Hello,

We supply flying platforms to companies that build survey and inspection systems. They fit their own sensor and sell the complete system. We need a twin-boom, fixed-wing, electric unmanned aircraft of 2.6 m span, about 150 a year. It sits in the middle of the market: buyers compare prices, but an aircraft that breaks costs them more.

It must carry 4 kg in a closed box 110 mm long, 100 mm wide and 120 mm high. The box needs battery power, up to 2 A, and a serial link to the autopilot. Take-off mass may not exceed 15 kg, the limit in our customers' operating approvals. It should cruise at 25 m/s for at least 30 minutes and stand 3 g in gusts and turns.

Our customers already own chargers and battery packs, so please use two of those packs in series, 44.4 V together. Each is 22.2 V, 10 Ah, 168 x 59 x 64 mm and 1.38 kg. We want 2.2 kW of motor power for take-off.

It flies from hard runways on its own wheels, often with dust and wet grit about. It must survive arrivals at 1.8 m/s of sink without damage.

One person brings it in an estate car, so no piece may be longer than 1.4 m when it is taken apart. The wing, payload and batteries must go on without tools.

Two safety points. If the main batteries drop out in flight, the aircraft must still be steerable down to a landing. On the ground, someone must be able to disable the motor from outside while the controls and autopilot stay live.

Please tell us what you would propose.

Regards

**Design reasoning**

**What 15 kg asks for**

At 15 kg the aircraft weighs 147 N. Packs and payload take 6.8 kg of that, so everything else has 8.2 kg. That is tight for a 2.6 m aircraft with wheels, and it steers most choices below.

I take a centre wing 730 wide with a 370 chord, and panels that taper to 270. That gives 0.87 m². At 25 m/s the lift coefficient is 147 / (383 x 0.87) = 0.44, an easy cruise. With a maximum of about 1.3 it stalls near 14.6 m/s.

The motor sits behind the pod, between the booms, and leaves the nose free for the steered wheel and the middle for packs and payload. For the tail I compare an inverted V with a level tailplane between two fins. The V needs oblique joints at both booms and another at its ridge. The level tailplane has one constant section, 205 in chord, and square ends. Its volume coefficient is 0.132 x 1.04 / (0.87 x 0.334) = 0.47, within the usual 0.3 to 0.6 and enough for pitch.

**Splitting a 2.6 m wing for a car**

Two half wings would meet where the bending is greatest, and with the joiner fixed in one, that half would be 1300 + 250 = 1550 long, over the 1.4 m limit. So the wing has three parts. A panel with its joiner is 1185 long, the pod 1143, and the booms with the tail 1198.

A 25 x 23 carbon joiner slides 250 into the centre spar tube, and a 6 mm pin takes the twist. A toggle latch with a safety pin holds each panel, and the electrical plugs mate as the panel slides home. The centre wing sits on two dowels and two thumb bolts.

The 27 x 25.2 spar tube has a section modulus of 466 mm³. At 6 g, less the wing's own weight, it sees about 180 N m, or 390 MPa with no help from the skin. The brief asks for half of that.

Moulded glass-fibre skins would be light, but need large moulds and hours of lay-up for each aircraft. I use 0.8 mm birch plywood, laser-cut flat and bent over a form. This asks for a section that is straight behind its nose, and a straight taper. Spruce stringers split the upper skin into narrow fields. I estimate 8 MPa in it at 3 g, against 11 where it buckles. Ribs are laser-cut plywood, and notched combs set their spacing.

**The pod**

An injection mould a metre long can't be recovered on 150 aircraft. The halves are thermoformed ASA, 1.2 mm thick, with 1.5° of draft, joined on the centre plane. Plywood frames carry the concentrated loads. The hatch removes much of the upper shell, so its 14 x 3 plywood sills run on under the wing to the rear frame and carry the pod's bending.

The payload seat is 124 x 118 with 135 of height. The box is strapped to a tray on the bench. The tray enters through the hatch, slides aft in two rails and locks with a thumb screw. The payload sits 118 ahead of the balance point, so the packs can move aft by 106. That recovers 2.76 x 106 = 293 of the payload's 472 kg mm, and the balance stays within about 4 percent of the chord.

**Propeller against runway**

The shaft is 320 above the runway. With a 16 inch propeller the tips clear it by 117. An 8° flare takes 31 of this and a hard landing takes 66, which leaves 20. An 18 inch propeller would strike. The booms, 690 apart, clear the disc by 136.

At full throttle the propeller takes 2.2 N m at 9400 rpm, which is 2170 W. The motor is rated at 2.3 N m. It draws 48 A, through a 70 A fuse and an 80 A controller. Air enters a belly scoop and leaves round the motor.

**Landing gear**

I size for 2.1 m/s, which has a third more energy than 1.8. That is 33 J. On stiff legs with 10 mm of tyre squash, the peak would be 6600 N. A sprung bow that gives 66 brings it to 1000 N. The bow is 6 mm 7075, laser-cut and rolled, at about 375 MPa. Four M5 screws hold it to two ash bearers that pass through both frames.

The nose wheel trails on a sprung fork. Its spring goes from 28 to 195 N over 18 mm. I estimate up to 1100 N on this wheel if the aircraft is flown on level, and 350 MPa in the 14 mm 7075 strut. All wheels run on bearings sealed on both sides.

**Six servos**

Every linkage is 1:1, and each servo gives 0.7 N m continuously and 2 at peak. At 35 m/s, with a hinge coefficient of 0.3, an aileron needs 750 x 0.6 x 0.055² x 0.3 = 0.41 N m. The elevator needs 0.28 and a rudder about 0.1. Steering needs 25 N x 0.8 x 0.02 m = 0.4 N m. The thin tail takes 15 mm mini servos.

**Booms, fins and small shells**

The booms are bought 20 x 18 carbon tube with turned aluminium inserts. Fins, rudders, boom sockets, tip caps and cowl are printed in PA12. At this volume that saves tooling, and ribs, hinge pockets and screw posts come with the shell. Turned and milled metal is kept to the landing gear, motor and propeller mounts, and joints.

**Power that fails safely**

The packs feed the motor through a fuse and an arming plug in the right wall, ahead of the wing and about 540 ahead of the propeller. Beside the controller it would be only about 220 ahead, and a hand that pulls it with the motor running would come close to the blades. Pulling the plug stops the motor and leaves the servos and autopilot live. A regulator supplies the servos at 7.4 V. A separate 6.6 V pack takes over through its own diode if the main supply drops out. The payload has a 3 A fuse and a serial lead at its socket. Tail leads run inside the booms, and wing leads pass through one plug at the front of the centre wing.

**Assembly and service**

Frames, floors and trays are keyed together first. The nose leg and steering go in, the sills slide in from the sides, and the pod halves close round them. Most of the electronics enter through the hatch and the wing opening, the way they are later changed. The fins are bonded to the booms while these are screwed into the wing, so the wing serves as the jig.

**Check against the brief**

- Span 2.6 m: met.
- Payload box and its supply: met, 124 x 118 x 135 of room.
- 15 kg with 4 kg of payload: missed. The mass budget is 10.8 kg with packs, which would give 14.8. My sum of the parts is about 11.35 kg, so a full load makes 15.35. Until I remove about 0.35 kg, payload is limited to what weighing the finished aircraft leaves, about 3.65 kg. The bow must become carbon fibre, which at the same size saves about 0.25 kg but costs more; hollow rudders and larger windows in the frames must give the rest, which I still have to work out.
- 25 m/s for 30 minutes: to be tested. Using 80 percent of 444 Wh allows 710 W on average, of which the payload may take 2 x 44.4 = 89 W. I estimate 35 minutes, which allows 610 W in all; the power needed in cruise has yet to be worked out.
- 3 g: to be tested with a proof load. The skin holds by calculation, at 8 MPa against 11. The spar carries 195, and the tube's maker must first state its strength.
- Two packs in series, 44.4 V: met.
- 2.2 kW: met as the motor's rating, but just missed at the propeller, which takes 2.17 kW of it on full packs, and less as they run down. It needs slightly more pitch, within the motor's 2.3 N m.
- 1.8 m/s landing: to be tested in drops. At 2.1 m/s the bearers hold by calculation, with 27 MPa against about 100 for ash, and so does the strut, with 350 against about 500 for 7075. The aluminium bow's 375 must also be checked at its bolt holes, which take 11 of its 66 mm. The carbon bow's strength, and its give, on which the propeller's clearance depends, I still have to calculate.
- Dust and grit: sealed bearings fitted; service life to be tested. The belly scoop is open behind the nose wheel and needs a grit trap, which isn't in the model yet.
- Pieces under 1.4 m: met, 1198 at most.
- No tools for wing, payload and packs: met. The booms need a hex key for four screws.
- Control after battery loss: a second supply is fitted; whether its 0.7 Ah lasts down to a landing is to be tested.
- Motor cut-off from outside: met, with the plug ahead of the wing, about 540 from the propeller.
- Cost at 150 a year: not costed; parts and hours must be priced before release.

Some weak spots stay open. The nose leg has no damper and may bounce; unless the drops show that it settles, its spring unit must get one. With the packs out, the aircraft settles back on its fins, so it needs a stand under the booms. The payload goes in only when the packs are out. A damaged boom takes its fin with it, so the two must be stocked as one spare. The belly has no sensor window: floor and tray leave a path of 36 x 72, but an integrator must cut the shell and its seam tape. I have to ask you whether the sensors look down; if so, the shell needs a framed opening.

I haven't yet drawn the lighter parts into the model that follows. I won't clear the aircraft for 4 kg until a finished one, with its packs, weighs 11 kg or less.

design.py (build123d, millimetres) builds the pieces and their assembly, and ends with product, the parts list, where each made piece names the folder of its shop programs. Its other words: bodies: what moves as one, the first standing still; joins: how the copies of a body hold; joints: a tree, each at 0 in the pose drawn; stops: copies that meet at the end of a range; loops: pins that close a linkage; rolls: how it runs on the floor; springs: their two ends; cables: drawn only; order: each copy with the way it comes from, and how far; show: about six seconds of the product at work; along: threaded on before the wire is fixed; yearly: how many are made in a year; spec: the ratings, loads, sizes and flows of such a product; drives: what moves each axis; tools: tool points with their payload; balances: it walks, flies, swims or balances. Part 1 of 5:

FILE: design.py
"""Twin-boom fixed-wing UAV: 2.6 m span, H-tail, one pusher motor, six servos. x runs aft from the nose, the left wing is -y."""
import functools
import math
from types import SimpleNamespace

from build123d import *


SIDES = {"Left": -1, "Right": 1}
LOW, HIGH = (Align.CENTER, Align.CENTER, Align.MIN), (Align.CENTER, Align.CENTER, Align.MAX)
PLY, THICK_PLY = 3, 6
GLUE = 0.1  # bond line
BOND = 0.09  # half of the bond line between two shells
SEAM = 0.4  # half of an open seam
CLEAR = {2.2: 2.6, 3: 3.4, 4: 4.5, 5: 5.5, 6: 6.6}  # clearance holes
PILOT = {2.2: 1.7, 2.9: 2.3}  # holes for tapping screws
TEE_NUT = {4: (5.5, 15), 5: (6.5, 17), 6: (7.5, 19)}  # barrel, flange
TEE_NUT_T, TEE_NUT_DEEP = 1.2, 5.8
HEAT_INSERT = (4, 5.7)  # M3
PITCH = {3: 0.5, 4: 0.7, 5: 0.8, 6: 1, 8: 1.25}
CAP_HEAD = {3: (5.5, 3, 2.5), 4: (7, 4, 3), 5: (8.5, 5, 4)}  # ISO 4762: diameter, height, key
BUTTON_HEAD = {3: (5.7, 1.65, 2), 4: (7.6, 2.2, 2.5), 5: (9.5, 2.75, 3), 6: (10.5, 3.3, 4)}  # ISO 7380
PAN_HEAD = {2.2: (4.2, 1.8), 2.9: (5.5, 2.4)}
LOCK_NUT = {3: (5.5, 3, 4), 6: (10, 5.2, 7)}  # ISO 10511: across flats, hexagon, over all
PLAIN_NUT = (5.5, 2.4)  # ISO 4032, M3
WASHER, SEAT_WASHER = (5.3, 15, 1.2), (4.3, 9, 0.8)  # ISO 7093, M5; ISO 7089, M4

POD_WALL, POD_DRAFT = 1.2, 1.5
POD_ROWS = [  # x, half width, belly, widest line, crown, fullness below, fullness above
    (0, 0, 283, 283, 283, 2.1, 2.1),
    (10, 30, 257, 284, 314, 2.1, 2.1),
    (35, 55, 240, 287, 344, 2.2, 2.2),
    (80, 78, 229, 296, 380, 2.4, 2.3),
    (150, 100, 222, 306, 410, 2.7, 2.3),
    (250, 115, 216, 314, 432, 3, 2.3),
    (350, 119, 213, 316, 435, 3.2, 2.3),
    (460, 117, 212, 316, 426, 3.2, 2.3),
    (570, 115, 212, 316, 424, 3.2, 2.3),
    (650, 113, 212, 316, 435, 3.2, 2.6),
    (710, 112, 212, 316, 442, 3.2, 5.5),
    (830, 109, 212, 318, 442, 3.2, 5.5),
    (915, 101, 214, 320, 440, 3.2, 5),  # the tail of the pod
    (965, 91, 224, 322, 436, 3.1, 5),
    (997, 82, 238, 325, 432, 3, 5),
]
TAPER_END, POD_END = POD_ROWS[-1][0], 1010  # round the firewall the shell runs straight
HATCH_X, HATCH_Z, HATCH_RISE = 82, 334, 4  # front corner of the side seam, and its slope
HATCH_LONG, HATCH_FRONT_LEAN, HATCH_REAR_LEAN = 455, 30, 38
SILL_WIDE, KEEL_ENDS, KEEL_TAB_X = 14, (-48, -16, 24), -8
HATCH_PIN_X, HATCH_PIN_Y, HATCH_PIN_D = 425, 99, 4
HATCH_LATCH_X, HATCH_LATCH_Z = 470, 336
TAPE_WIDE, TAPE_T = 25, 0.4  # joining tape inside the pod's seam
TAPES = {"Keel tape": (-1, 30, 836), "Deck tape": (1, 594, 700), "Tail tape": (-1, 927, 996)}  # below or above; from one x to another
TRIM_RADIUS = 3.2  # inside corners of routed shells
SCOOP_X, SCOOP_LONG, SCOOP_WIDE, SCOOP_DEEP, SCOOP_WALL = 455, 90, 64, 15, 1.6
INLET_D, INLET_X, INLET_Y = 16, (480, 502), 13
ARMING_AT, SWITCH_AT, PANEL_HOLE, PANEL_PITCH = (555, 314), (790, 335), (24, 13), 34  # arming plug, well ahead of the propeller, and backup switch, in the right wall
# The pitot's ports stand 350 ahead of the wing, beside the pod's widest section: from top speed to the stall its reading drifts by 3 percent
PITOT_X, PITOT_Z, PITOT_OUT, PITOT_D, PITOT_LONG, HOSE_X, HOSE_HOLE = 390, 300, 38, 6, 100, 7, 8  # on the right wall

# Frames and floors
NOSE_FRAME_X, BAY_FRAME_X, DECK_FRAME_X, WING_FRAME_X, GEAR_FRAME_X, REAR_FRAME_X = 135, 330, 590, 701, 830, 920
FIREWALL_X = POD_END - THICK_PLY
SILL_FRAMES = {DECK_FRAME_X: PLY, WING_FRAME_X: THICK_PLY, GEAR_FRAME_X: THICK_PLY, REAR_FRAME_X: THICK_PLY}  # the sills run on as side rails, halved into these
FRAME_RIM, FRAME_GAP, TAB, SLOT_PLAY, NARROWEST_SLOT = 15, 0.2, 24, 0.15, 4.3
FLOOR_Z, FLOOR_WIDE, TRAY_Z, TRAY_WIDE, TRAY_TAB_Y = 232, 148, 300, 176, 50
BEARER_X, FLOOR_TAB_Y, LEDGE_X, LEDGE_EDGES = 465, 56, 520, (86, 78)
FLOOR_WINDOWS, FLOOR_WINDOW_WIDE, SEAT_WINDOW = ((262, 322), (341, 457), (476, 558)), 38, (76, 72)  # a row under each pack, and one under the payload
# The main gear hangs on two ash bearers that pass through both frames. Landing on one wheel (510 N), one is pushed up with 2100 N:
# 27 MPa of bending and 3.8 of shear in it, and 6.7 where it bears on a frame
GEAR_BEARER, GEAR_WINDOW, WING_PLATE = (26, 16), (266, 290), (34, 132)
NOSE_DECK_X, NOSE_DECK_TAB_Y, NOSE_WINDOW = 70, 45, (52, 270, 34, 34)  # the deck takes the upper nose block's pull, 1400 N, into the pod's walls
POWER_SHELF_X, POWER_SHELF_Y, POWER_SHELF_Z, RIM_NOTCH_Y = 288, 70, 262, 92
WALL_LEAD_Z, LEAD_SLOT, DECK_WEB, LEAD_WINDOW = 300, (7, 10), (285, 385), (4, 380, 56, 28)
LOW_WINDOW, HIGH_WINDOW, STEER_TRAY_WIDE, STEER_POST_X = (245, 290), (312, 378), 34, 222
SHELF, SHELF_Y, SHELF_Z = 56, -50, 385
CHEEK_Y, CHEEK_Z, CHEEK_TAB_Z = 20, (300, 399), (318, 372)
# The payload, 124 x 118 with 135 of height, is strapped to its tray on the bench. With the packs out, the tray goes in through the hatch,
# slides aft in two rails against the wing frame, and is locked by a thumb screw; the socket is in the deck frame, at the hatch's edge
STOP_X, STOP_HIGH, STOP_TAB_Y, PAYLOAD_STRAPS, PAYLOAD_SOCKET = 571, 10, 30, (612, 672), (88, 345)
PAYLOAD_Z, PAYLOAD_TRAY_WIDE, TRAY_LEAD_IN, LOCK_AT, LOCK_ARM, LOCK_LONG = FLOOR_Z + 2 * PLY, 138, 5, (535, -72.5), 19, 12
TRAY_FRONT, RAIL_LONG, RAIL_WIDE, RAIL_PLAY, RAIL_FLARE, RAIL_PEG = STOP_X - 6, 104, 10, 0.4, (6, 1.5), (4, 80)
STRAP_PITCH, STRAP_WIDE, FINGER_WINDOW, TIE_PITCH, TIE_WIDE = 80, 20, 30, 56, 10

# At 15 kg the crown carries 2.7 MPa for each g, and its 27 mm fields buckle at 11; the spar tube alone has 390 MPa at 6 g
SPAN, WING_X, WING_Z = 2600, 652, 405
ROOT_CHORD, TIP_CHORD, TIP_SETBACK, SEAM_Y = 370, 270, 62, 365
TIP_Y, TIP_CAP = SPAN / 2, 24
SKIN_END = TIP_Y - TIP_CAP
SWEEP = math.degrees(math.atan((ROOT_CHORD - TIP_CHORD - TIP_SETBACK) / (TIP_Y - SEAM_Y)))  # of the trailing edge, forward
WING_WALL, RIB_GAP = 0.8, 0.2
# A section is a Bezier nose with straight faces behind it, in parts of the chord
WING_FOIL = {
    1: [(0, 0.02), (0, 0.104), (0.18, 0.114), (0.5, 0.125), (0.76, 0.06)],
    -1: [(0, 0.02), (0, -0.024), (0.046, -0.0318), (0.055, -0.0315), (0.13, -0.029)],
}
NOTCH_Y, NOTCH_X = 83, 56  # the pod rises into this notch
SPAR_X, SPAR_Z, SPAR_D, SPAR_BORE = 123, 11, 27, 25.2
JOINER_D, JOINER_BORE, JOINER_DEPTH = 25, 23, 250
DOWEL_RIB_Y, CENTRE_RIB_Y = NOTCH_Y + THICK_PLY / 2, (210, 329.5)  # the pod hangs from the two dowel ribs
PANEL_RIB_Y, PANEL_SPAR, RIB_RIMS = (520, 682, 840, 990, 1145), 630, (11, 8)
STRINGER, NOSE_LAP, TRAILING_LAP = (3, 6), 6, (4.5, 13)  # the laps lie behind the skins' seams
CENTRE_STRINGERS = (0.19, 0.255, 0.325, 0.395, 0.48, 0.56, 0.64, 0.72)  # under the upper skin, in parts of the chord
PANEL_STRINGERS = (0.14, 0.26, 0.38, 0.5, 0.61, 0.72)
COMB_HIGH, CENTRE_COMBS, SHORT_COMBS, LONG_COMB = 7, (285, 222, 142), (280, 190), 112  # on the lower skin, ahead of the trailing edge
CENTRE_TAIL = 51  # the centre wing's rear spar stands as for an aileron of this chord
WEB_X, WEB_Z, WEB_TAB = (NOTCH_X - 1, 99), 12, 16
DOWEL_D, DOWEL_Y, DOWEL_PROUD = 8, 55, 9
ROOT_PIN_X, ROOT_PIN_Z, ROOT_PIN_D = 283, 8, 6
PLUG_X, PLUG_Z, PLUG_SIZE, PLUG_LONG, PLUG_NOSE = 166, 22, (20, 9), 12, 6
WING_PLUG, LEAD_PITCH, LEAD_NOTCH_Z, HAND_HOLE_X, HAND_HOLE_D = (44, 12), 6.5, 25, 182, 50
WING_LATCH_X, WING_LATCH_Y = 160, 339
BOLT_X, BOLT_Y, BOLT_DEPTH = 330, 50, 34  # orange thumb bolts, square to the wing's top
BOLT_HOLE, PLATE_SHOULDER = 8, 4  # a stud floats 1 each way and finds its nut
BOLT_COLLAR, KNOB_D, KNOB_HIGH, KNOB_THREAD, STUD_LONG = ((14, 2), (9, 10)), 20, 18, 11, 65
AILERON_Y, AILERON_CHORD = 685, 55
AILERON_WINDOWS = ((6, 44), (56, 144), (150, 238), (253, 334), (346, 442), (448, 544), (556, 584))  # in its core, between plywood skins
AILERON_WINDOW_X, CORE_SHORT = (11, 44), 5
AILERON_HINGES, AILERON_SERVO_X, AILERON_SERVO_Y = (50, 340, 550), 192, 915
ANTENNA_X, ANTENNA_FOOT, ANTENNA_D, ANTENNA_LONG = 222, (20, 20), (13, 7), 100  # the telemetry mast screws off for transport
ANTENNA_FLANGE, SMA, SMA_BODY = (24, 40, 1.5), (6.35, 7), (9, 8)  # SMA thread 1/4-36

# Hinges and links
HINGE_DROP, HINGE_D, HINGE_KNUCKLE, HINGE_REACH = 3.8, 3.2, 4.4, 15
NOSE_GAP, REAR_SPAR_GAP, REAR_SPAR_WIDE, END_GAP, WING_LAP, TAIL_LAP = 2.4, 3, 6, 1.5, 1.2, 0.6
HORN_T, HORN_TAB, HORN_SLOT = 2, (8, 24), 2.2
AILERON_HORN, TAIL_HORN = (7.5, 15), (1, 7)  # the tab's top and bottom, under the hinge line
BALL_D, BALL_HIGH, BALL_TOP, LINK_LONG, LINK_THREAD, LONG_ROD, SHORT_ROD = 6.4, 4.5, 7, 20, 13, 80, 45
EAR_T, ARM_T = 2.5, 3
# Standard servo, 40 x 20 with holes on 49.5 x 10, and mini servo, 35.5 x 15
SERVO = SimpleNamespace(long=40.4, wide=20, ears=54.5, holes=(49.5, 10), hole=3.2, up=10, down=26.7, axis=10.1, arm=16.5, reach=25, screw=2.9)
MINI = SimpleNamespace(long=35.5, wide=15, ears=48, holes=(42.5, 7.5), hole=2.6, up=8, down=21, axis=8, arm=14, reach=18, screw=2.2)
COVER_T, COVER_PAD, COVER_MARGIN = WING_WALL + BOND + GLUE, 1.6, 13

LATCH_T, LATCH_PITCH, LATCH_PIVOT, BAIL_PIVOT, BAIL_LONG, BAIL_D = 0.8, 9, (21, 5), (17, 3.6), 19, 1.8
CATCH_SCREWS, LATCH_PAD_T, LEVER_WIDE = 6, 8, 10.6
HATCH_LEVER, WING_LEVER = (17, 0), (24, 48)  # length and rise of the tail: the hatch's lie flat, the wing's are cranked up
BAIL_DRAW = 0.04  # shut, the bail pulls under the pivot, and holds the lever down on its base
# A wing latch's bail runs on two springs, which shutting draws by 1.5: 60 N, and 44 N are left if its screws slip in their holes
BAIL_SPRING = (3.8, 11)
SAFETY_AT, SAFETY_D = 8, 1.2  # a spring pin through lever and base keeps it shut

# Booms and tail
BOOM_Y, BOOM_Z, BOOM_D, BOOM_BORE = 345, 377, 20, 18
SOCKET_MOUTH, SOCKET_D = 1094, 25
BOOM_START, BOOM_END, INSERT_LONG, INSERT_SPIGOT, INSERT_BORE, SPIGOT_BORE = 890, 1800, 32, 22, 10, 14
INSERT_SCREWS, INSERT_SEAT, ROUND_SOCKET_LONG, BOOM_LEAD_X = (8, 24), 15.5, 8, 842
SOCKET_BLOCK_X, SOCKET_BLOCK_WIDE = (832, 920), 28
CAP_X, CAP_TOP, CAP_WALL, CAP_SCREW_X, CAP_SEAT, CAP_WELL = 826, 5, 1.5, 830.5, 2, 6.4  # the nose carries the lead's socket, and comes off only to renew it
TAIL_X, TAIL_Z, TAIL_CHORD, TAIL_Y, TAIL_WALL = 1740, 371, 205, 323, WING_WALL
TAIL_NOSE = (2, 3)  # the points of the section at which the skins begin, and at which their lap on the nose ends
TAIL_FOIL = {side: [(0, 0), (0, 0.05 * side), (0.2, 0.075 * side), (0.45, 0.055 * side), (0.7, 0.03 * side)] for side in (1, -1)}
ELEVATOR_CHORD = 44
TAIL_SPAR, TAIL_SPAR_X, TAIL_SPAR_D, TAIL_PIN_X, TAIL_PIN_D, TAIL_LEAD_X = 664, 36, 10, 138, 5, 80
TAIL_SCREW_X = 111
TAIL_RIB_Y, ELEVATOR_HINGES, ELEVATOR_SERVO_X = (40, 135, 230), (-250, 45, 250), 94
FIN_X, FIN_WALL = 1715, 0.9
FIN_RIB_Z, FIN_PEG_X, FIN_PEG, FIN_PEG_SLOT = (-46, 112), 170, (5, 2.5), 7  # a peg on each rib locates the halves, the upper one in a slot
FIN_ROWS = [  # from the boom's entry: leading edge x, z, trailing edge x, z, thickness
    (243, -110, 274, -108, 2),
    (226, -107, 273.5, -105, 5),
    (206, -101, 272, -100, 7.5),
    (180, -88, 268, -90, 10),
    (19, 1, 233, 1, 27),
    (178, 183, 323, 188, 14),
    (191, 195, 328, 200, 12),
    (206, 204, 332, 209, 9),
    (226, 209, 334, 214, 5.5),
    (250, 212, 335, 216, 2),
]
RUDDER_X, RUDDER_Z, RUDDER_LEAN = 199, 11, 21  # foot of the hinge line
RUDDER_HINGES, RUDDER_GAP = (14, 165), 0.6
RUDDER_SERVO_AHEAD, RUDDER_ARM_UP, ARM_WINDOW = 62, 33, (20, 13)
FIN_COVER_SIZE, FIN_COVER_GAP, FIN_COVER_SEAT, FIN_SCREW_SEAT = (62, 52), 0.25, 6.5, 7.9  # the seats lie inboard of the fin's middle

# Landing gear
AXLE_X, MAIN_WHEEL_D, NOSE_WHEEL_D, MAIN_TYRE_WIDE, NOSE_TYRE_WIDE = 880, 84, 75, 26, 22
HUB_D, HUB_SEAT_D, HUB_WIDE, HUB_FLANGE, HUB_HOLES, TYRE_BORE = 34, 30, 22, 2, (6, 24.5, 3), 29
# In the landing below, a bearing carries 660 N of its 950 at rest, and the axle spacer's nose 140 MPa of bending on 170 of clamping
BEARING, BEARING_RACE, BEARING_PRESS = (6, 19, 6), (10.2, 10.8), 0.01  # 626-2RS, sealed on both sides against the runway's grit and water
SPACER_D, THIN_SPACER, AXLE_HOLE = 9.5, 2, 6.1
LONG_SPACER, AXLE_SPACER = HUB_WIDE - 2 * BEARING[2], ((13, 11), (SPACER_D, 1))  # a broad foot on the bow, a nose on the inner ring
# Landing at 2.1 m/s and 15 kg, the bow gives 66 and carries 375 MPa; the propeller then clears the runway by 20 in an 8 degree flare
BOW_T, BOW_Z, BOW_WIDE, BOW_TIP_WIDE = 6, 222, 56, 28
BOW_MIDDLE = (66, 100)  # broader round its bolts
BOW_FLAT, BOW_RADII, BOW_ANGLES, BOW_LAND = 95, (120, 200), (60, 30), 5
BOW_BOLTS = (17, 36)
# Flown on level at 2.1 m/s, the nose wheel takes 600 to 1100 N, as its tyre is soft or hard: at most 350 MPa in the strut, and 230 in the fork
STRUT_X, STRUT_D, STEM_D, STRUT_HOLE = 123, 14, 10, 19
FOOT_D, FOOT_LONG, FOOT_TAPER, THRUST_SLEEVE = 12, 42, 8, (17, 14.25)  # the strut has no shoulder under its bush: a sleeve on the collar carries the thrust
BLOCK_Z, BLOCK_HIGH, BLOCK_WIDE, BLOCK_FLANGE, BLOCK_BOSS, BLOCK_SCREW_Y = (234, 292), 18, 54, 8, 22, 21
BUSH = (16, 12, 22, 1)  # outside, length, flange, its thickness
TILLER_T, TILLER_HUB, TILLER_Z = 8, 20, BLOCK_Z[1] + BLOCK_HIGH + BUSH[3] + 0.2
STEER_TRAY_Z = TILLER_Z + TILLER_T - SERVO.arm - PLY
PIVOT_Z, FORK_LEAN, FORK_FRONT, FORK_T, FORK_WIDE, FORK_ENDS = 81, 25, 38, 2.5, 17, (9, 13)
FORK_REAR = (PIVOT_Z - NOSE_WHEEL_D / 2) / math.cos(math.radians(FORK_LEAN))
FORK_GAP, FORK_SPREAD, FORK_KNEE, FORK_BEND, FORK_RADIUS = 12.4, HUB_WIDE + 2 * THIN_SPACER, 6, 35, 2.5
LUG_Z, LUG_AHEAD, COLLAR_D, COLLAR_BORE, COLLAR_HIGH, PIN_D = 198, 16, 20, STRUT_D + 0.05, 14, 3
SHOCK_D, SHOCK_EDGE, SHOCK_ENDS, SHOCK_STROKE, SLEEVE_D, EYE_LONG = 12, 0.3, (6, -71), 18, 5, 17
SHOCK_BORE, ROD_HOLE, SHOCK_FLOOR, PISTON_Z, SHOCK_ROD = 10.5, 4.2, 3, -7.3, 70
PISTON_T, PISTON_PLAY, PISTON_STEM = 1.5, 0.15, 6.2  # the stem guides the spring, and ends its stroke on the spring's seat
BUFFER_D, BUFFER_LONG = 9.2, 5  # under that seat, where it gives 1.3 more and fills the tube
# 9.3 N/mm: 28 N as fitted and 195 N at the end of its stroke, which is six times the standing load on the wheel
SPRING_D, SPRING_WIRE, SPRING_COILS, SPRING_FREE = 10, 1.7, 16, 56.4
SPRING_Z = SHOCK_ENDS[1] + SHOCK_FLOOR + BUFFER_LONG + SEAT_WASHER[2]
SPRING_LONG = PISTON_Z - PISTON_T - SPRING_Z
STRUT_FOOT, STEM_FLAT, STEM_FLAT_WIDE, PIN_LONG, PIN_PRESS = PIVOT_Z - 5.5, 4.5, 5, COLLAR_D, 0.02
STEER_SERVO_X = 193

# Power plant
THRUST_Z, STANDOFF, STANDOFF_D, STANDOFF_PITCH, CROSS_T = 320, 20, 12, 65, 3
MOTOR_D, MOTOR_LONG, MOTOR_HOLES, PROP_SHAFT = 63, 55, 30, 8
# At full throttle on full packs, standing, the propeller takes 2.2 N m at 9400 rpm, and the motor 48 A
PROP_D, PROP_PITCH, PROP_HUB, PROP_SEAT = 406, 254, 14, MOTOR_LONG + 5
PHASE_PLUG, PHASE_Z = (22, 10), 270
SPINNER_D, SPINNER_LONG = 28, 36
COWL_LONG, COWL_EXIT, COWL_WALL, COWL_SCREWS = 66, 84, 1.2, (57, 283, 372)
PROP_BLADE = [(10, 20, 12), (32, 26, 9), (62, 34, 6), (98, 36, 4.6), (138, 32, 3.5), (173, 23, 2.4), (196, 14, 1.5), (PROP_D / 2, 6, 1)]  # radius, chord, thickness

# Electrics
PACK, PACK_X, PAD_T, STRAP_T = (168, 59, 64), 375, 2, 1
PACK_SEATS = (PACK_X, TRAY_FRONT - PACK[0] / 2)  # with the whole payload the packs go aft against its tray, and keep the balance
STRAP_X = [sum(PACK_SEATS) / 2 + k * STRAP_PITCH for k in (-1, 0, 1)]  # they stay in the floor; two of them lie over the packs at any seat
BACKUP_PACK, SERIES_SOCKET, SERIES_X, SERIES_PITCH = (54, 14, 30), (77, 14, 20), 330, 25
AUTOPILOT, RECEIVER, MODEM, GNSS, AIRSPEED = (84, 44, 13), (40, 22, 12), (52, 28, 11), (50, 50, 14), (26, 18, 9)
AUTOPILOT_SOCKETS = {"servos": (-30, -12), "supply": (30, 12), "receiver": (-30, 12), "modem": (0, 12), "GNSS": (30, -12), "airspeed": (10, -12), "payload": (-10, -12)}
SOCKET_DEEP, BOARD_Y, POWER_SLOT_Y, REGULATOR_SLOT_Y, REGULATOR_Y = 3, -57, 60, -73, -50
SENSOR_X, FUSE_X, POWER_Y, POLE_Y = 448, 545, 85, 5
FUSE_TERMINALS, TERMINAL_DEEP, LUG_T, LUG_LONG = [(-7, side * 6.5) for side in SIDES.values()], 9, 1, 21
CLIP, CLIP_X = (10, 12, 6), (295, 420, 545, 645)
SERVO_HEADERS, SUPPLY_TERMINAL, BACKUP_TERMINAL, SIGNAL_HEADER = [(9 * k - 27, 3) for k in range(7)], (49, 3), (-49, -10), (0, 20)  # on the board
BATTERY_PAD, AUTOPILOT_PAD = (PACK_SEATS[1] - PACK_X + PACK[0] - 4, 2 * PACK[1] - 4), AUTOPILOT[:2]
CONTROLLER, REGULATOR, CURRENT_SENSOR, FUSE_BOX = (76, 48, 28), (55, 26, 14), (44, 26, 13), (62, 26, 30)
FAN = (40, 40, 10)
BOARD_SIZE, BOARD_HOLES, BOARD_T, BOARD_POST = (108, 50), (100, 42), 1.6, 10

WING = Pos(WING_X, 0, WING_Z)
TAIL = Pos(TAIL_X, 0, TAIL_Z)
HATCH = Pos(HATCH_X, 0, HATCH_Z) * Rot(0, -HATCH_RISE, 0)
FIN = Pos(FIN_X, BOOM_Y, BOOM_Z)
RUDDER = Pos(RUDDER_X, 0, RUDDER_Z) * Rot(0, RUDDER_LEAN, 0) * Rot(-90, 0, 0)  # on the fin: y runs down the hinge line, z outboard


def sin(degrees):
    return math.sin(math.radians(degrees))


def cos(degrees):
    return math.cos(math.radians(degrees))


def tan(degrees):
    return math.tan(math.radians(degrees))


def point(place, x=0, y=0, z=0):
    return (place * Pos(x, y, z)).position


def way(place, x=0, y=0, z=0):
    return point(place, x, y, z) - place.position


def spline(points):
    return Edge.make_spline([Vector(p) for p in points], parameters=list(range(len(points))))


def lines(*points):
    return [Edge.make_line(a, b) for a, b in zip(points, points[1:])]


def sewn(faces):
    return Solid(Shell(faces))


def ruled(rings):
    """A solid through rings of edges, with straight lines from each ring to the next."""
    faces = [Face(Wire(rings[0])), Face(Wire(rings[-1]))]
    for near, far in zip(rings, rings[1:]):
        for a, b in zip(near, far):
            corners = [a @ 0, a @ 1, b @ 1, b @ 0]
            normal = (corners[2] - corners[0]).cross(corners[3] - corners[1]).normalized()
            flat = a.geom_type == GeomType.LINE and abs(normal.dot(corners[1] - corners[0])) < 1e-7
            faces.append(Face(Wire.make_polygon(corners)) if flat else Face.make_surface_from_curves(a, b))
    return sewn(faces)


def handed(part, side):
    """Pieces are drawn for the right side; the left one is the mirror image."""
    return part if side > 0 else mirror(part, Plane.XZ)


def sided(place, side):
    """The place of the left copy, for one given on the right."""
    flip = lambda v: Vector(v.X, side * v.Y, v.Z)
    return Plane(flip(place.position), x_dir=flip(way(place, x=1)), z_dir=flip(way(place, z=1))).location


def both(*places):
    return [sided(place, side) for side in SIDES.values() for place in places]


def pair(place, thick):
    """Both copies of a flat piece: the left one is the right one turned over."""
    return [sided(place * Pos(0, 0, thick) * Rot(180, 0, 0), -1), place]


def upright(x, y=0, z=0):
    """A place with z aft and y up."""
    return Pos(x, y, z) * Plane.YZ.location


def seat(at, normal, toward=(1, 0, 0)):
    """A place with z along the normal and x as near to toward as it can be."""
    normal, toward = Vector(normal).normalized(), Vector(toward)
    return Plane(at, x_dir=toward - normal * toward.dot(normal), z_dir=normal).location


def across(y, thick):
    """Stands a flat piece up as a rib, with its middle at y."""
    return Pos(0, y + thick / 2, 0) * Rot(90, 0, 0)


def solve(short, low, high):
    """Where short(value) turns from true to false."""
    for _ in range(32):
        middle = (low + high) / 2
        low, high = (middle, high) if short(middle) else (low, middle)
    return low


def corners(x, y):
    return [(a * x, b * y) for a in (-1, 1) for b in (-1, 1)]


def capsule(a, radius_a, b, radius_b):
    """Two circles and the tangents between them."""
    a, b = Vector(*a), Vector(*b)
    along = (b - a).normalized()
    lean = (radius_a - radius_b) / (b - a).length
    n = [along * lean + Vector(-along.Y, along.X) * (s * math.sqrt(1 - lean**2)) for s in (1, -1)]
    arcs = ([a + out * radius_a for out in (n[0], -along, n[1])], [b + out * radius_b for out in (n[1], along, n[0])])
    ends = [Edge.make_three_point_arc(*points) for points in arcs]
    return Face(Wire([ends[0], *lines(ends[0] @ 1, ends[1] @ 0), ends[1], *lines(ends[1] @ 1, ends[0] @ 0)]))


def drills(holes):
    """What holes (place, diameter, depth) take away, going down from just above each place."""
    return [place * Pos(0, 0, -depth) * Solid.make_cylinder(diameter / 2, depth + 3) for place, diameter, depth in holes]


def turned(profile):
    """A piece from its half section, (radius, z)."""
    with BuildPart() as piece:
        with BuildSketch(Plane.XZ):
            Polygon(*profile, align=None)
        revolve(axis=Axis.Z)
    return piece.part


def bar_profile(steps, edge=0.5):
    """The outside of a turned piece from z = 0 upward, by steps (diameter, length), with both ends chamfered."""
    out, z = [], 0
    for diameter, length in steps:
        out += [(diameter / 2, z), (diameter / 2, z + length)]
        z += length
    return [(out[0][0] - edge, 0), (out[0][0], edge), *out[1:-1], (out[-1][0], z - edge), (out[-1][0] - edge, z)]


def bored(profile, bore):
    return turned([*profile, (bore / 2, profile[-1][1]), (bore / 2, profile[0][1])])


def closed(profile):
    return [*profile, (0, profile[-1][1]), (0, profile[0][1])]


def cross_hole(z, diameter, outside):
    """A hole along y, right through a turned piece."""
    return seat((0, outside / 2, z), (0, 1, 0)), diameter, outside + 2


# ---------------------------------------------------------------- pod


@functools.cache
def pod_row(x):
    """The row at x, on curves that pass through the given rows and never overshoot them."""
    at = [math.sqrt(row[0]) for row in POD_ROWS]
    s = math.sqrt(x)
    k = min(max(sum(a <= s for a in at) - 1, 0), len(at) - 2)
    h, t, out = at[k + 1] - at[k], (s - at[k]) / (at[k + 1] - at[k]), []
    for column in list(zip(*POD_ROWS))[1:]:
        rates = [(column[i + 1] - column[i]) / (at[i + 1] - at[i]) for i in range(len(at) - 1)]
        slopes = [rates[0], *(2 * p * q / (p + q) if p * q > 0 else 0 for p, q in zip(rates, rates[1:])), rates[-1]]
        out.append((1 + 2 * t) * (1 - t) ** 2 * column[k] + t * (1 - t) ** 2 * h * slopes[k] + t * t * (3 - 2 * t) * column[k + 1] + t * t * (t - 1) * h * slopes[k + 1])
    return out


def pod_point(x, angle):
    """A point of the right side: -90 is the keel, 90 the crown."""
    half, belly, mid, crown, below, above = pod_row(x)
    n, high = (above, crown - mid) if angle > 0 else (below, mid - belly)
    r = (abs(cos(angle)) ** n + abs(sin(angle)) ** n) ** (-1 / n)
    y = half * r * cos(angle)
    return Vector(x, y, mid + (high - y * tan(POD_DRAFT)) * r * sin(angle))


def pod_normal(x, angle):
    angle = max(min(angle, 89.9), -89.9)
    return (pod_point(x, angle + 0.1) - pod_point(x, angle - 0.1)).cross(pod_point(x + 0.05, angle) - pod_point(x - 0.05, angle)).normalized()


def pod_side(x, z):
    """The point of the right side at that height, and its normal."""
    angle = solve(lambda a: pod_point(x, a).Z < z, -90, 90)
    return pod_point(x, angle), pod_normal(x, angle)


def pod_belly(x, y, face=-1):
    """The point of the belly at y, or of the back (face 1), and its normal."""
    angle = solve(lambda a: pod_point(x, a).Y < y, 90 * face, 0)
    return pod_point(x, angle), pod_normal(x, angle)


def pod_room(x, z):
    """How far from the centre line a glued piece may reach there."""
    p, normal = pod_side(x, z)
    return p.Y - (POD_WALL + FRAME_GAP) / normal.Y


def pod_section(x, lift, stay=False):
    """Points from keel to crown, lift outside the skin; near the nose the section moves along x unless it must stay."""
    angles = [9 * k for k in range(-10, 11)]
    normals = [pod_normal(x, a) for a in angles]
    shift = 0 if stay else lift * sum(n.X for n in normals) / len(normals)
    return [pod_point(x, a) + Vector(shift, 0, 0) + Vector(0, n.Y, n.Z) * ((lift - shift * n.X) / (1 - n.X**2)) for a, n in zip(angles, normals)]


def pod_stations(first=0.5, last=TAPER_END, count=46):
    """Places of the sections, closer together toward the nose."""
    return [first + (last - first) * 1.15 * t * t / (t + 0.15) for t in (k / (count - 1) for k in range(count))]


def sheet_through(sections):
    """A smooth face through sections, and its edges: first section, one side, last section, other side."""
    face = Shell.make_loft([Wire([spline(points)]) for points in sections]).face()
    middles = [sections[0][len(sections[0]) // 2], sections[len(sections) // 2][0], sections[-1][len(sections[0]) // 2], sections[len(sections) // 2][-1]]
    return face, [min(face.edges(), key=lambda e: e.distance_to(p)) for p in middles]


def pod_side_sections(lift):
    sections = [*(pod_section(x, lift) for x in pod_stations()[:-1]), pod_section(TAPER_END, lift, stay=True)]
    return [[Vector(p.X, BOND, p.Z) if p in (s[0], s[-1]) else p for p in s] for s in sections]


def pod_back_sections(lift):
    sections = [pod_section(x, lift, stay=True)[10:] for x in pod_stations(40, 630, 18)]
    return [[*s[:-1], Vector(s[-1].X, 0, s[-1].Z - 0.15), *(Vector(p.X, -p.Y, p.Z) for p in s[-2::-1])] for s in sections]


@functools.cache
def pod_shell():
    """The right side's wall, from the bond line."""
    a, b = pod_side_sections(0), pod_side_sections(-POD_WALL)
    (outer, out), (inner, ins) = sheet_through(a), sheet_through(b)
    tips = [Edge.make_line(s[0][0], s[0][-1]) for s in (a, b)]
    ends = [Edge.make_line(a[-1][k], b[-1][k]) for k in (0, -1)]
    flats = [[out[0], tips[0]], [ins[0], tips[1]], [out[2], ends[0], ins[2], ends[1]], [tips[0], out[1], ends[0], ins[1], tips[1], ins[3], ends[1], out[3]]]
    return sewn([outer, inner, *(Face(Wire(edges)) for edges in flats)]) + Solid.extrude(Face(Wire(flats[2])), (POD_END - GLUE - TAPER_END, 0, 0))


@functools.cache
def pod_back():
    """The wall above the widest line, round the hatch, in the hatch's frame."""
    a, b = pod_back_sections(0), pod_back_sections(-POD_WALL)
    (outer, out), (inner, ins) = sheet_through(a), sheet_through(b)
    joins = {(i, k): Edge.make_line(a[i][k], b[i][k]) for i in (0, -1) for k in (0, -1)}
    flats = [[out[n], joins[i, 0], ins[n], joins[i, -1]] for n, i in ((0, 0), (2, -1))]
    rims = [Face.make_surface_from_curves(out[n], ins[n]) for n in (1, 3)]
    return HATCH.inverse() * sewn([outer, inner, *rims, *(Face(Wire(edges)) for edges in flats)])


def hatch_outline(grow):
    """The hatch from the side, in its own frame."""
    front, rear, high = tan(HATCH_FRONT_LEAN), tan(HATCH_REAR_LEAN), 120
    a, b = -grow / cos(HATCH_FRONT_LEAN), HATCH_LONG + grow / cos(HATCH_REAR_LEAN)
    return [(a - high * front, high), (a + grow * front, -grow), (b - grow * rear, -grow), (b + high * rear, high)]


def on_side(place, x, z):
    p = point(place, x, 0, z)
    return p.X, p.Z


def pod_openings(radius=TRIM_RADIUS):
    """From the side: what is routed right through a pod half, and what only down to the wing's notch."""
    with BuildSketch() as through:
        with BuildLine():
            hatch = [on_side(HATCH, *p) for p in hatch_outline(SEAM)]
            FilletPolyline(*hatch, radius=radius, close=True)
        make_face()
        front, rear = WING_X + NOTCH_X - 1, POD_END + 15
        with BuildLine():
            FilletPolyline((front, 480), (front, saddle_z(front) + 0.5), (front + 38, saddle_z(front + 38)), (rear + 20, saddle_z(rear + 20)), (rear + 20, 480), radius=10.5, close=True)
        make_face()
        with Locations((AXLE_X, BOW_Z + SEAM - 20)):
            RectangleRounded(BOW_MIDDLE[0] + 14, 40, 10.5)
    with BuildSketch() as shoulder:
        nose = [(WING_X + x, WING_Z + z) for x, z in foil(WING_FOIL, -1, ROOT_CHORD, WING_WALL, WING_WALL + 2 * SEAM)[0]]
        with BuildLine():
            add(spline(nose))
            Polyline(nose[-1], (front + 38, saddle_z(front + 38)), (front + 38, 460), (nose[0][0], 460), nose[0])
        make_face()
    return through.sketch, shoulder.sketch


def saddle_z(x):
    """The pod's edge under the wing."""
    return WING_Z + flat_z(WING_FOIL, -1, ROOT_CHORD - (x - WING_X), WING_WALL + 2 * SEAM)


def latch_seats(surface, start, toward):
    """Base, bail and catch of a latch on a curved skin; surface(s) gives its points and normals along the latch."""
    base = seat(*surface(start), toward)
    pivot = point(base, BAIL_PIVOT[0], 0, BAIL_PIVOT[1])
    catch_at = lambda s: seat(*surface(s), toward) * Pos(-CATCH_SCREWS, 0, 0)
    bar = lambda s: point(catch_at(s), BAIL_D / 2 - BAIL_DRAW, 0, BAIL_PIVOT[1])
    end = solve(lambda s: (bar(s) - pivot).length < BAIL_LONG, start + 30, start + 55)
    reach = bar(end) - pivot
    dip = math.degrees(math.asin(-reach.dot(way(base, z=1)) / BAIL_LONG))
    return SimpleNamespace(base=base, bail=base * Pos(BAIL_PIVOT[0], 0, BAIL_PIVOT[1]) * Rot(0, dip, 0), catch=catch_at(end), plate=seat(*surface(end), toward))


def screw_pair(place):
    return [place * Pos(0, y, 0) for y in (-LATCH_PITCH / 2, LATCH_PITCH / 2)]


HATCH_LATCH = latch_seats(lambda z: pod_side(HATCH_LATCH_X, z), HATCH_LATCH_Z, (0, 0, 1))
ARMING, SWITCH = [seat(*pod_side(*at)) for at in (ARMING_AT, SWITCH_AT)]
PITOT = seat(*pod_side(PITOT_X, PITOT_Z)) * Rot(180, 0, 0)  # z into the pod
PANEL_SCREWS = [place * Pos(x, 0, 0) for place in (ARMING, SWITCH) for x in (-PANEL_PITCH / 2, PANEL_PITCH / 2)]
POD_HOLES = [
    *((place, CLEAR[2.2], 3) for place in screw_pair(HATCH_LATCH.base)),
    *((seat(*pod_belly(x, INLET_Y)), INLET_D, 4) for x in INLET_X),
    (seat(pod_point(STRUT_X, -90), (0, 0, -1)), STRUT_HOLE, 5),
]
RIGHT_HOLES = [*((place, CLEAR[3], 3) for place in PANEL_SCREWS), (PITOT * Pos(HOSE_X, 0, 0) * Rot(180, 0, 0), HOSE_HOLE, 3)]
HATCH_HOLES = [(HATCH.inverse() * place, CLEAR[2.2], 3) for place in both(*screw_pair(HATCH_LATCH.plate))]


@functools.cache
def pod_trimmed():
    through, shoulder = pod_openings()
    with BuildPart() as half:
        add(pod_shell())
        extrude(Plane.XZ.offset(5) * through, amount=140, dir=(0, 1, 0), mode=Mode.SUBTRACT)
        extrude(Plane.XZ.offset(1 - NOTCH_Y) * shoulder, amount=50, dir=(0, 1, 0), mode=Mode.SUBTRACT)
        add(drills(POD_HOLES), mode=Mode.SUBTRACT)
    return half.part


def panel_windows():
    with BuildSketch() as windows:
        with Locations(ARMING_AT, SWITCH_AT):
            RectangleRounded(*PANEL_HOLE, TRIM_RADIUS)
    return windows.sketch


def make_pod_half(side):
    if side < 0:
        return mirror(pod_trimmed(), Plane.XZ)
    with BuildPart() as half:
        add(pod_trimmed())
        extrude(Plane.XZ * panel_windows(), amount=140, dir=(0, 1, 0), mode=Mode.SUBTRACT)
        add(drills(RIGHT_HOLES), mode=Mode.SUBTRACT)
    return half.part


def tape_line(x, face, depth):
    """Three points (y, z) across the seam, depth inside the bond line."""
    spots = [(y, *pod_belly(x, abs(y), face)) for y in (-TAPE_WIDE / 2, 0, TAPE_WIDE / 2)]
    return [(y, p.Z - (POD_WALL + FRAME_GAP + depth) / normal.Z) for y, p, normal in spots]


def make_tape(name):
    """Laps the seam by half its width on each side."""
    face, first, last = TAPES[name]
    with BuildPart() as tape:
        for x in pod_stations(first, last, 6 + round((last - first) / 40)):
            with BuildSketch(Plane.YZ.offset(x)):
                Polygon(*(tape_line(x, face, 0) + tape_line(x, face, TAPE_T)[::-1])[::-face], align=None)
        loft()
        for hole in drills((sided(place, side), diameter, depth) for place, diameter, depth in POD_HOLES for side in SIDES.values()):
            add(hole, mode=Mode.SUBTRACT)
    return tape.part


def make_hatch():
    with BuildPart() as hatch:
        add(pod_back())
        with BuildSketch(Plane.XZ):
            Polygon(*hatch_outline(-SEAM), align=None)
        extrude(amount=140, both=True, mode=Mode.INTERSECT)
        add(drills(HATCH_HOLES), mode=Mode.SUBTRACT)
    return hatch.part


def seam_line(first, last, low, inset=0, spans=16):
    """The pod's inner side along the hatch seam, for plywood that lies from low upward in the hatch's frame."""
    steps = [first + (last - first) * (k / spans) ** 1.4 for k in range(spans + 1)]
    return [(x, min(pod_room(*on_side(HATCH, x, z)) for z in (low, low + PLY)) - inset) for x in steps]


def make_hatch_sill():
    """Runs on behind the hatch and under the wing's saddle, and carries the nose leg's bending to the rear frame."""
    along = lambda x: on_side(HATCH.inverse(), x, sill_z(x))[0]
    outer, inner = [seam_line(4, along(REAR_FRAME_X + THICK_PLY), -PLY, inset, 48) for inset in (-0.25, SILL_WIDE)]
    with BuildPart() as sill:
        with BuildSketch():
            with BuildLine():
                add([spline(outer), spline(inner), *lines(outer[0], inner[0]), *lines(outer[-1], inner[-1])])
            make_face()
            with Locations((HATCH_PIN_X, HATCH_PIN_Y)):
                Circle(HATCH_PIN_D / 2 + 0.25, mode=Mode.SUBTRACT)
            for x, thick in SILL_FRAMES.items():
                front, rear = along(x), along(x + thick) + PLY * tan(HATCH_RISE)
                with Locations(((front + rear) / 2, halving_y(x) + SLOT_PLAY)):
                    Rectangle(rear - front + SLOT_PLAY, SILL_WIDE, align=(Align.CENTER, Align.MAX), mode=Mode.SUBTRACT)
        extrude(amount=PLY)
    return sill.part


def make_hatch_frame():
    """A ring inside the hatch's rim; its tongue slides under the nose."""
    outer, inner = seam_line(4, HATCH_LONG - 2, 0), seam_line(24, HATCH_LONG - 18, 0, SILL_WIDE)
    tongue = solve(lambda x: pod_point(on_side(HATCH, x, PLY)[0], 90).Z < on_side(HATCH, x, PLY)[1] + 2.6, -75, 0)
    with BuildPart() as frame:
        with BuildSketch():
            for points, mode in ((outer, Mode.ADD), (inner, Mode.SUBTRACT)):
                other = [(x, -y) for x, y in points]
                with BuildLine():
                    add([spline(points), spline(other), *lines(points[0], other[0]), *lines(points[-1], other[-1])])
                make_face(mode=mode)
            add(capsule((tongue + 10, 0), 10, (0, 0), 20))
            with Locations((HATCH_PIN_X, -HATCH_PIN_Y), (HATCH_PIN_X, HATCH_PIN_Y)):
                Circle(HATCH_PIN_D / 2 + 0.05, mode=Mode.SUBTRACT)
            with Locations((KEEL_TAB_X, 0)):
                Rectangle(TAB + SLOT_PLAY, PLY + SLOT_PLAY, mode=Mode.SUBTRACT)
        extrude(amount=PLY)
    return frame.part


def make_hatch_keel():
    """Carries the tongue's load up into the hatch's crown; x and y of the sketch are x and z of the hatch."""
    toe, front, rear = KEEL_ENDS
    inside = lambda x: on_side(HATCH.inverse() * Pos(pod_point(x, 90) - pod_normal(x, 90) * (POD_WALL + FRAME_GAP)), 0, 0)
    crown = [inside(solve(lambda x: inside(x)[0] < front + (rear - front) * k / 4, 30, 150)) for k in range(5)]
    with BuildPart() as keel:
        with BuildSketch():
            with BuildLine():
                add(spline(crown))
                Polyline(crown[-1], (rear, PLY), (toe, PLY), crown[0])
            make_face()
            with Locations((KEEL_TAB_X, PLY)):
                Rectangle(TAB, 2 * PLY)
        extrude(amount=PLY)
    return keel.part


def above_belly(lift):
    """What lies above the belly's outside, grown by lift, about the keel at the scoop's mouth."""
    half = [Vector(-1, p.Y, p.Z - pod_point(SCOOP_X, -90).Z) for p in pod_section(SCOOP_X, lift, stay=True)[:5]]
    curve = [*(Vector(p.X, -p.Y, p.Z) for p in half[:0:-1]), *half]
    edges = [spline(curve), *lines(curve[-1], curve[-1] + Vector(0, 0, 40), curve[0] + Vector(0, 0, 40), curve[0])]
    return Solid.extrude(Face(Wire(edges)), (SCOOP_LONG + 2, 0, 0))


def make_scoop():
    """The cooling inlet under the belly."""
    with BuildPart() as scoop:
        with BuildSketch():
            with Locations((SCOOP_LONG / 2, 0)):
                RectangleRounded(SCOOP_LONG, SCOOP_WIDE + 12, 8)
        extrude(amount=10, both=True)
        add(above_belly(SCOOP_WALL + GLUE), mode=Mode.INTERSECT)
        for inset, duct in ((0, Mode.ADD), (SCOOP_WALL, Mode.SUBTRACT)):
            for x, deep in ((0, SCOOP_DEEP), (SCOOP_LONG / 2, SCOOP_DEEP - 3), (SCOOP_LONG - 5 - inset, 4)):
                with BuildSketch(Plane.YZ.offset(x)):
                    with Locations((0, 4)):
                        Ellipse(SCOOP_WIDE / 2 - x / 12 - inset, deep + 4 - inset)
            loft(mode=duct)
        add(above_belly(GLUE), mode=Mode.SUBTRACT)
    return scoop.part


def cowl_section(t, inset):
    half, belly, mid, _, below, _ = pod_row(TAPER_END)
    blend = lambda front, rear, power: front + (rear - front) * t**power
    half, belly, mid = blend(half, COWL_EXIT / 2, 1.3), blend(belly, THRUST_Z - COWL_EXIT / 2, 1.1), blend(mid, THRUST_Z, 1)
    crown, below, above = blend(saddle_z(POD_END) - 1, THRUST_Z + COWL_EXIT / 2, 1.7), blend(below, 2, 1), blend(6, 2, 0.7)
    points = []
    for angle in range(-90, 270, 15):
        n, high = (above, crown - mid) if sin(angle) > 0 else (below, mid - belly)
        r = (abs(cos(angle)) ** n + abs(sin(angle)) ** n) ** (-1 / n)
        points.append(Vector((half - inset) * r * cos(angle), mid - THRUST_Z + (high - inset) * r * sin(angle), t * COWL_LONG))
    return Wire([Edge.make_spline(points, periodic=True, parameters=list(range(len(points) + 1)))])


COWL_HOLES = [(side * COWL_SCREWS[0], z - THRUST_Z) for side in SIDES.values() for z in COWL_SCREWS[1:]]


def make_cowl():
    """On the firewall, z along the thrust line."""
    outer, inner = [Solid.make_loft([cowl_section(k / 4, inset) for k in range(5)]) for inset in (0, COWL_WALL * 1.3)]
    with BuildPart() as room:
        add(inner)
        with Locations(*COWL_HOLES):
            Cylinder(6.5, 3 * COWL_LONG, mode=Mode.SUBTRACT)
    with BuildPart() as cowl:
        add(outer)
        add(room.part, mode=Mode.SUBTRACT)
        with Locations(*COWL_HOLES):
            Cylinder(CLEAR[4] / 2, 10, mode=Mode.SUBTRACT)
            with Locations((0, 0, 3)):
                Cylinder(4.8, COWL_LONG, align=LOW, mode=Mode.SUBTRACT)
    return cowl.part


# ---------------------------------------------------------------- frames and floors


def frame_face(x, thick, inset=0):
    """The pod's inner outline that both faces of a frame fit into; x and y of the sketch are y and z of the aircraft."""
    front, rear = min(x, TAPER_END), min(x + thick, TAPER_END)
    middle = Vector(0, pod_row(front)[2])
    faces = [[Vector(p.Y, p.Z) for p in pod_section(at, -POD_WALL - FRAME_GAP - inset, stay=True)] for at in (front, rear)]
    points = [min(pair, key=lambda p: (p - middle).length) for pair in zip(*faces)]
    points[0], points[-1] = Vector(0, points[0].Y), Vector(0, points[-1].Y)
    return Face(Wire([spline(points), spline([Vector(-p.X, p.Y) for p in points])]))


def slot(y, z, wide, high):
    """For a tab, which bears on the slot's floor and on its inboard side."""
    more_wide, more_high = [max(NARROWEST_SLOT - size - SLOT_PLAY, 0) for size in (wide, high)]
    return y + math.copysign(more_wide / 2, y), z + (high + more_high) / 2, wide + more_wide + SLOT_PLAY, high + more_high + SLOT_PLAY


def window(x, low, high):
    """The widest window between two heights that leaves the frame its rim."""
    return 0, (low + high) / 2, 2 * round(min(pod_room(x, low + 5), pod_room(x, high - 5)) - FRAME_RIM), high - low

def frame(x, thick, top=None, ring=False, windows=(), slots=(), holes=(), gap=FRAME_GAP, webs=()):
    with BuildSketch() as opening:
        add(frame_face(x, thick, FRAME_RIM))
        with Locations((0, FLOOR_Z)):
            Rectangle(400, 100, align=(Align.CENTER, Align.MAX), mode=Mode.SUBTRACT)
        for low, high in ((FLOOR_Z, POWER_SHELF_Z), *webs):  # brackets for the power shelf, and webs
            with Locations((0, (low + high) / 2)):
                Rectangle(400, high - low, mode=Mode.SUBTRACT)
                Rectangle(FLOOR_WIDE + 1, high - low)
    with BuildPart() as plate:
        with BuildSketch():
            add(frame_face(x, thick, gap - FRAME_GAP))
            if top:
                with Locations((0, top + 100)):
                    Rectangle(400, 200, mode=Mode.SUBTRACT)
            if ring:
                add(opening.sketch, mode=Mode.SUBTRACT)
            if x < TAPES["Keel tape"][2]:  # a notch for the tape
                notch = [(y + math.copysign(0.5, y) * bool(y), z) for y, z in tape_line(x, -1, TAPE_T + GLUE)]
                Polygon(*notch[::-1], (notch[0][0], 200), (notch[-1][0], 200), align=None, mode=Mode.SUBTRACT)
            for y, z, wide, high in windows:
                with Locations((y, z)):
                    RectangleRounded(wide, high, min(wide, high, 45) / 3, mode=Mode.SUBTRACT)
            for y, z, wide, high in slots:
                with Locations((y, z)):
                    Rectangle(wide, high, mode=Mode.SUBTRACT)
            for y, z, diameter in holes:
                with Locations((y, z)):
                    Circle(diameter / 2, mode=Mode.SUBTRACT)
        extrude(amount=thick)
    return plate.part


def sill_z(x):
    return HATCH_Z + (x - HATCH_X) * tan(HATCH_RISE) - PLY / cos(HATCH_RISE)


def halving_y(x):
    """Where a frame's notch and the sill's meet."""
    return round(pod_room(x, sill_z(x)) - SILL_WIDE / 2)


def sill_notches(x):
    high = PLY / cos(HATCH_RISE) + SILL_FRAMES[x] * tan(HATCH_RISE)
    return [slot(side * (halving_y(x) + SILL_WIDE / 2), sill_z(x), SILL_WIDE, high) for side in SIDES.values()]


TRAY_SLOTS = [slot(y, TRAY_Z, TAB, PLY) for y in (-TRAY_TAB_Y, TRAY_TAB_Y)]
GEAR_SLOTS = [slot(0, BOW_Z, TAB, THICK_PLY), *(slot(side * BOW_BOLTS[1], BOW_Z + THICK_PLY, *GEAR_BEARER) for side in SIDES.values())]
CHEEK_SLOTS = [slot(side * (CHEEK_Y + PLY / 2), z - TAB / 2, PLY, TAB) for side in SIDES.values() for z in CHEEK_TAB_Z]
BLOCK_HOLES = [(side * BLOCK_SCREW_Y, z + BLOCK_HIGH / 2) for z in BLOCK_Z for side in SIDES.values()]
NOSE_DECK_Z = BLOCK_Z[1] + (BLOCK_HIGH - THICK_PLY) / 2
STANDOFFS = corners(STANDOFF_PITCH / 2, STANDOFF_PITCH / 2)


def make_nose_frame():
    x = NOSE_FRAME_X
    slots = [slot(0, FLOOR_Z, TAB, PLY), slot(0, STEER_TRAY_Z, TAB - 4, PLY), *(slot(side * NOSE_DECK_TAB_Y, NOSE_DECK_Z, TAB, THICK_PLY) for side in SIDES.values())]
    windows = [(SERVO.reach - 14, TILLER_Z + 19, 50, 40), *((side * NOSE_WINDOW[0], *NOSE_WINDOW[1:]) for side in SIDES.values())]
    return frame(x, THICK_PLY, sill_z(x), windows=windows, slots=slots, holes=[(y, z, CLEAR[5]) for y, z in BLOCK_HOLES])


def wall_line(first, last, low, thick):
    """The pod's inner right side, for a level plate that is glued to it."""
    return [(x, min(pod_room(x, z) for z in (low, low + thick))) for x in (first + (last - first) * k / 8 for k in range(9))]


def make_nose_deck():
    """Ahead of the nose frame, which bears on it beside the upper block."""
    right = wall_line(NOSE_DECK_X, NOSE_FRAME_X, NOSE_DECK_Z, THICK_PLY)
    left = [(x, -y) for x, y in right]
    with BuildPart() as deck:
        with BuildSketch():
            with BuildLine():
                add([spline(right), spline(left), *lines(right[0], left[0]), *lines(right[-1], left[-1])])
            make_face()
            with Locations((NOSE_FRAME_X, -NOSE_DECK_TAB_Y), (NOSE_FRAME_X, NOSE_DECK_TAB_Y)):
                Rectangle(2 * THICK_PLY, TAB)
            with Locations((NOSE_FRAME_X, 0)):
                RectangleRounded(2 * (NOSE_FRAME_X - STRUT_X + 2) + BLOCK_BOSS, BLOCK_WIDE + 1, 10, mode=Mode.SUBTRACT)
        extrude(amount=THICK_PLY)
    return deck.part


def lead_slot_y(x):
    return round(pod_room(x, WALL_LEAD_Z)) - LEAD_SLOT[0]


def lead_slots(x):
    """For the steering servo's lead on the left, and the pitot's hoses on the right."""
    return [(side * lead_slot_y(x), WALL_LEAD_Z, *LEAD_SLOT) for side in SIDES.values()]


def make_bay_frame():
    return frame(BAY_FRAME_X, PLY, sill_z(BAY_FRAME_X), ring=True, windows=lead_slots(BAY_FRAME_X))


def make_floor_bearer():
    return frame(BEARER_X, PLY, FLOOR_Z)


def make_deck_frame():
    y, z = PAYLOAD_SOCKET
    sockets = [slot(side * y, z - PLUG_SIZE[1] / 2, *PLUG_SIZE) for side in SIDES.values()]  # it fits either way round
    return frame(DECK_FRAME_X, PLY, ring=True, windows=lead_slots(DECK_FRAME_X), slots=sockets + sill_notches(DECK_FRAME_X), webs=[DECK_WEB])


def make_wing_frame():
    x = WING_FRAME_X
    shoulders = [(side * (NOTCH_Y + 29), saddle_z(x) + 40, 60, 80) for side in SIDES.values()]
    dowels = [(side * DOWEL_Y, WING_Z + WEB_Z, DOWEL_D + 0.2) for side in SIDES.values()]
    socket = slot(0, WING_Z + WEB_Z - WING_PLUG[1] / 2, *WING_PLUG)
    slots = [*(slot(side * FLOOR_TAB_Y, FLOOR_Z, TAB, PLY) for side in SIDES.values()), slot(SHELF_Y, SHELF_Z, TAB, PLY), socket, *TRAY_SLOTS, *shoulders, *sill_notches(x)]
    return frame(x, THICK_PLY, windows=[window(x, *LOW_WINDOW), window(x, *HIGH_WINDOW), LEAD_WINDOW], slots=slots, holes=dowels)


def make_gear_frame():
    x = GEAR_FRAME_X
    return frame(x, THICK_PLY, saddle_z(x), windows=[window(x, *GEAR_WINDOW), window(x, 312, 382)], slots=TRAY_SLOTS + GEAR_SLOTS + sill_notches(x))


def make_rear_frame():
    x = REAR_FRAME_X
    windows = [window(x, *GEAR_WINDOW), (0, 348, 24, 72), *((side * 57, 348, 50, 72) for side in SIDES.values())]
    return frame(x, THICK_PLY, saddle_z(x), windows=windows, slots=TRAY_SLOTS + GEAR_SLOTS + CHEEK_SLOTS + sill_notches(x))


def make_firewall():
    windows = [(0, 253, 50, 12), (0, 370, 24, 40), *((side * 56, 326, 18, 50) for side in SIDES.values())]
    holes = [(0, THRUST_Z, 24), *((y, THRUST_Z + z, TEE_NUT[4][0]) for y, z in STANDOFFS + COWL_HOLES)]
    return frame(FIREWALL_X, THICK_PLY, saddle_z(FIREWALL_X), windows=windows, slots=[*CHEEK_SLOTS, slot(0, PHASE_Z - PHASE_PLUG[1] / 2, *PHASE_PLUG)], holes=holes, gap=GLUE)


PAYLOAD_X = (DECK_FRAME_X + PLY + WING_FRAME_X) / 2
RAILS = [Pos(PAYLOAD_X, side * PAYLOAD_TRAY_WIDE / 2, FLOOR_Z + PLY) * Rot(0, 0, 90 - 90 * side) for side in SIDES.values()]
PACK_WINDOW_Y = PACK[1] / 2 - 2


def strap_slots(xs):
    return [(x, side * (PACK[1] + 1)) for x in xs for side in SIDES.values()]


def make_bay_floor():
    front, shoulder, rear = NOSE_FRAME_X + THICK_PLY, PACK_X - PACK[0] / 2, WING_FRAME_X
    with BuildPart() as floor:
        with BuildSketch():
            Polygon((front, 30), (front, -30), (shoulder, -FLOOR_WIDE / 2), (rear, -FLOOR_WIDE / 2), (rear, FLOOR_WIDE / 2), (shoulder, FLOOR_WIDE / 2), align=None)
            with Locations((front, 0), (rear, -FLOOR_TAB_Y), (rear, FLOOR_TAB_Y)):
                Rectangle(2 * THICK_PLY, TAB)
            for first, edge, side in zip((LEDGE_X, BAY_FRAME_X + PLY), LEDGE_EDGES, SIDES.values()):  # ledges, which the frames stop on
                with Locations(((first + DECK_FRAME_X) / 2, side * edge / 2)):
                    Rectangle(DECK_FRAME_X - first, edge)
            with Locations((STEER_POST_X + PLY / 2, 0)):
                Rectangle(PLY + SLOT_PLAY, TAB + SLOT_PLAY, mode=Mode.SUBTRACT)
            with Locations(*strap_slots(STRAP_X)):
                Rectangle(STRAP_WIDE + 2 * SLOT_PLAY, NARROWEST_SLOT, mode=Mode.SUBTRACT)
            for first, last in FLOOR_WINDOWS:
                with Locations(*[((first + last) / 2, side * PACK_WINDOW_Y) for side in SIDES.values()]):
                    RectangleRounded(last - first, FLOOR_WINDOW_WIDE, 10, mode=Mode.SUBTRACT)
            with Locations((PAYLOAD_X, 0)):
                RectangleRounded(*SEAT_WINDOW, 12, mode=Mode.SUBTRACT)
                with GridLocations(RAIL_PEG[1], PAYLOAD_TRAY_WIDE, 2, 2):
                    Circle(RAIL_PEG[0] / 2 + GLUE, mode=Mode.SUBTRACT)
            with Locations(LOCK_AT):
                Circle(TEE_NUT[4][0] / 2, mode=Mode.SUBTRACT)
        extrude(amount=PLY)
    return floor.part


def make_payload_tray():
    """Its arm reaches forward beside the packs, to the thumb screw."""
    half, (lock_x, lock_y) = PAYLOAD_TRAY_WIDE / 2, LOCK_AT
    with BuildPart() as tray:
        with BuildSketch() as plan:
            with Locations((TRAY_FRONT, 0)):
                Rectangle(WING_FRAME_X - TRAY_FRONT, 2 * half, align=(Align.MIN, Align.CENTER))
            chamfer(plan.vertices().group_by(Axis.X)[-1], TRAY_LEAD_IN)
            with Locations((lock_x - LOCK_ARM / 2, lock_y)):
                RectangleRounded(DECK_FRAME_X - 1 - lock_x + LOCK_ARM / 2, LOCK_ARM, 5, align=(Align.MIN, Align.CENTER))
            with Locations(LOCK_AT):
                Circle(CLEAR[4] / 2, mode=Mode.SUBTRACT)
            with Locations(*[(STOP_X + THICK_PLY / 2, side * STOP_TAB_Y) for side in SIDES.values()]):
                Rectangle(THICK_PLY + SLOT_PLAY, TAB + SLOT_PLAY, mode=Mode.SUBTRACT)
            with Locations(*strap_slots(PAYLOAD_STRAPS)):
                Rectangle(STRAP_WIDE + 2 * SLOT_PLAY, NARROWEST_SLOT, mode=Mode.SUBTRACT)
            with Locations((sum(PAYLOAD_STRAPS) / 2, 0)):
                RectangleRounded(PAYLOAD_STRAPS[1] - PAYLOAD_STRAPS[0] - STRAP_WIDE - 4, SEAT_WINDOW[1], 12, mode=Mode.SUBTRACT)
        extrude(amount=PLY)
    return tray.part
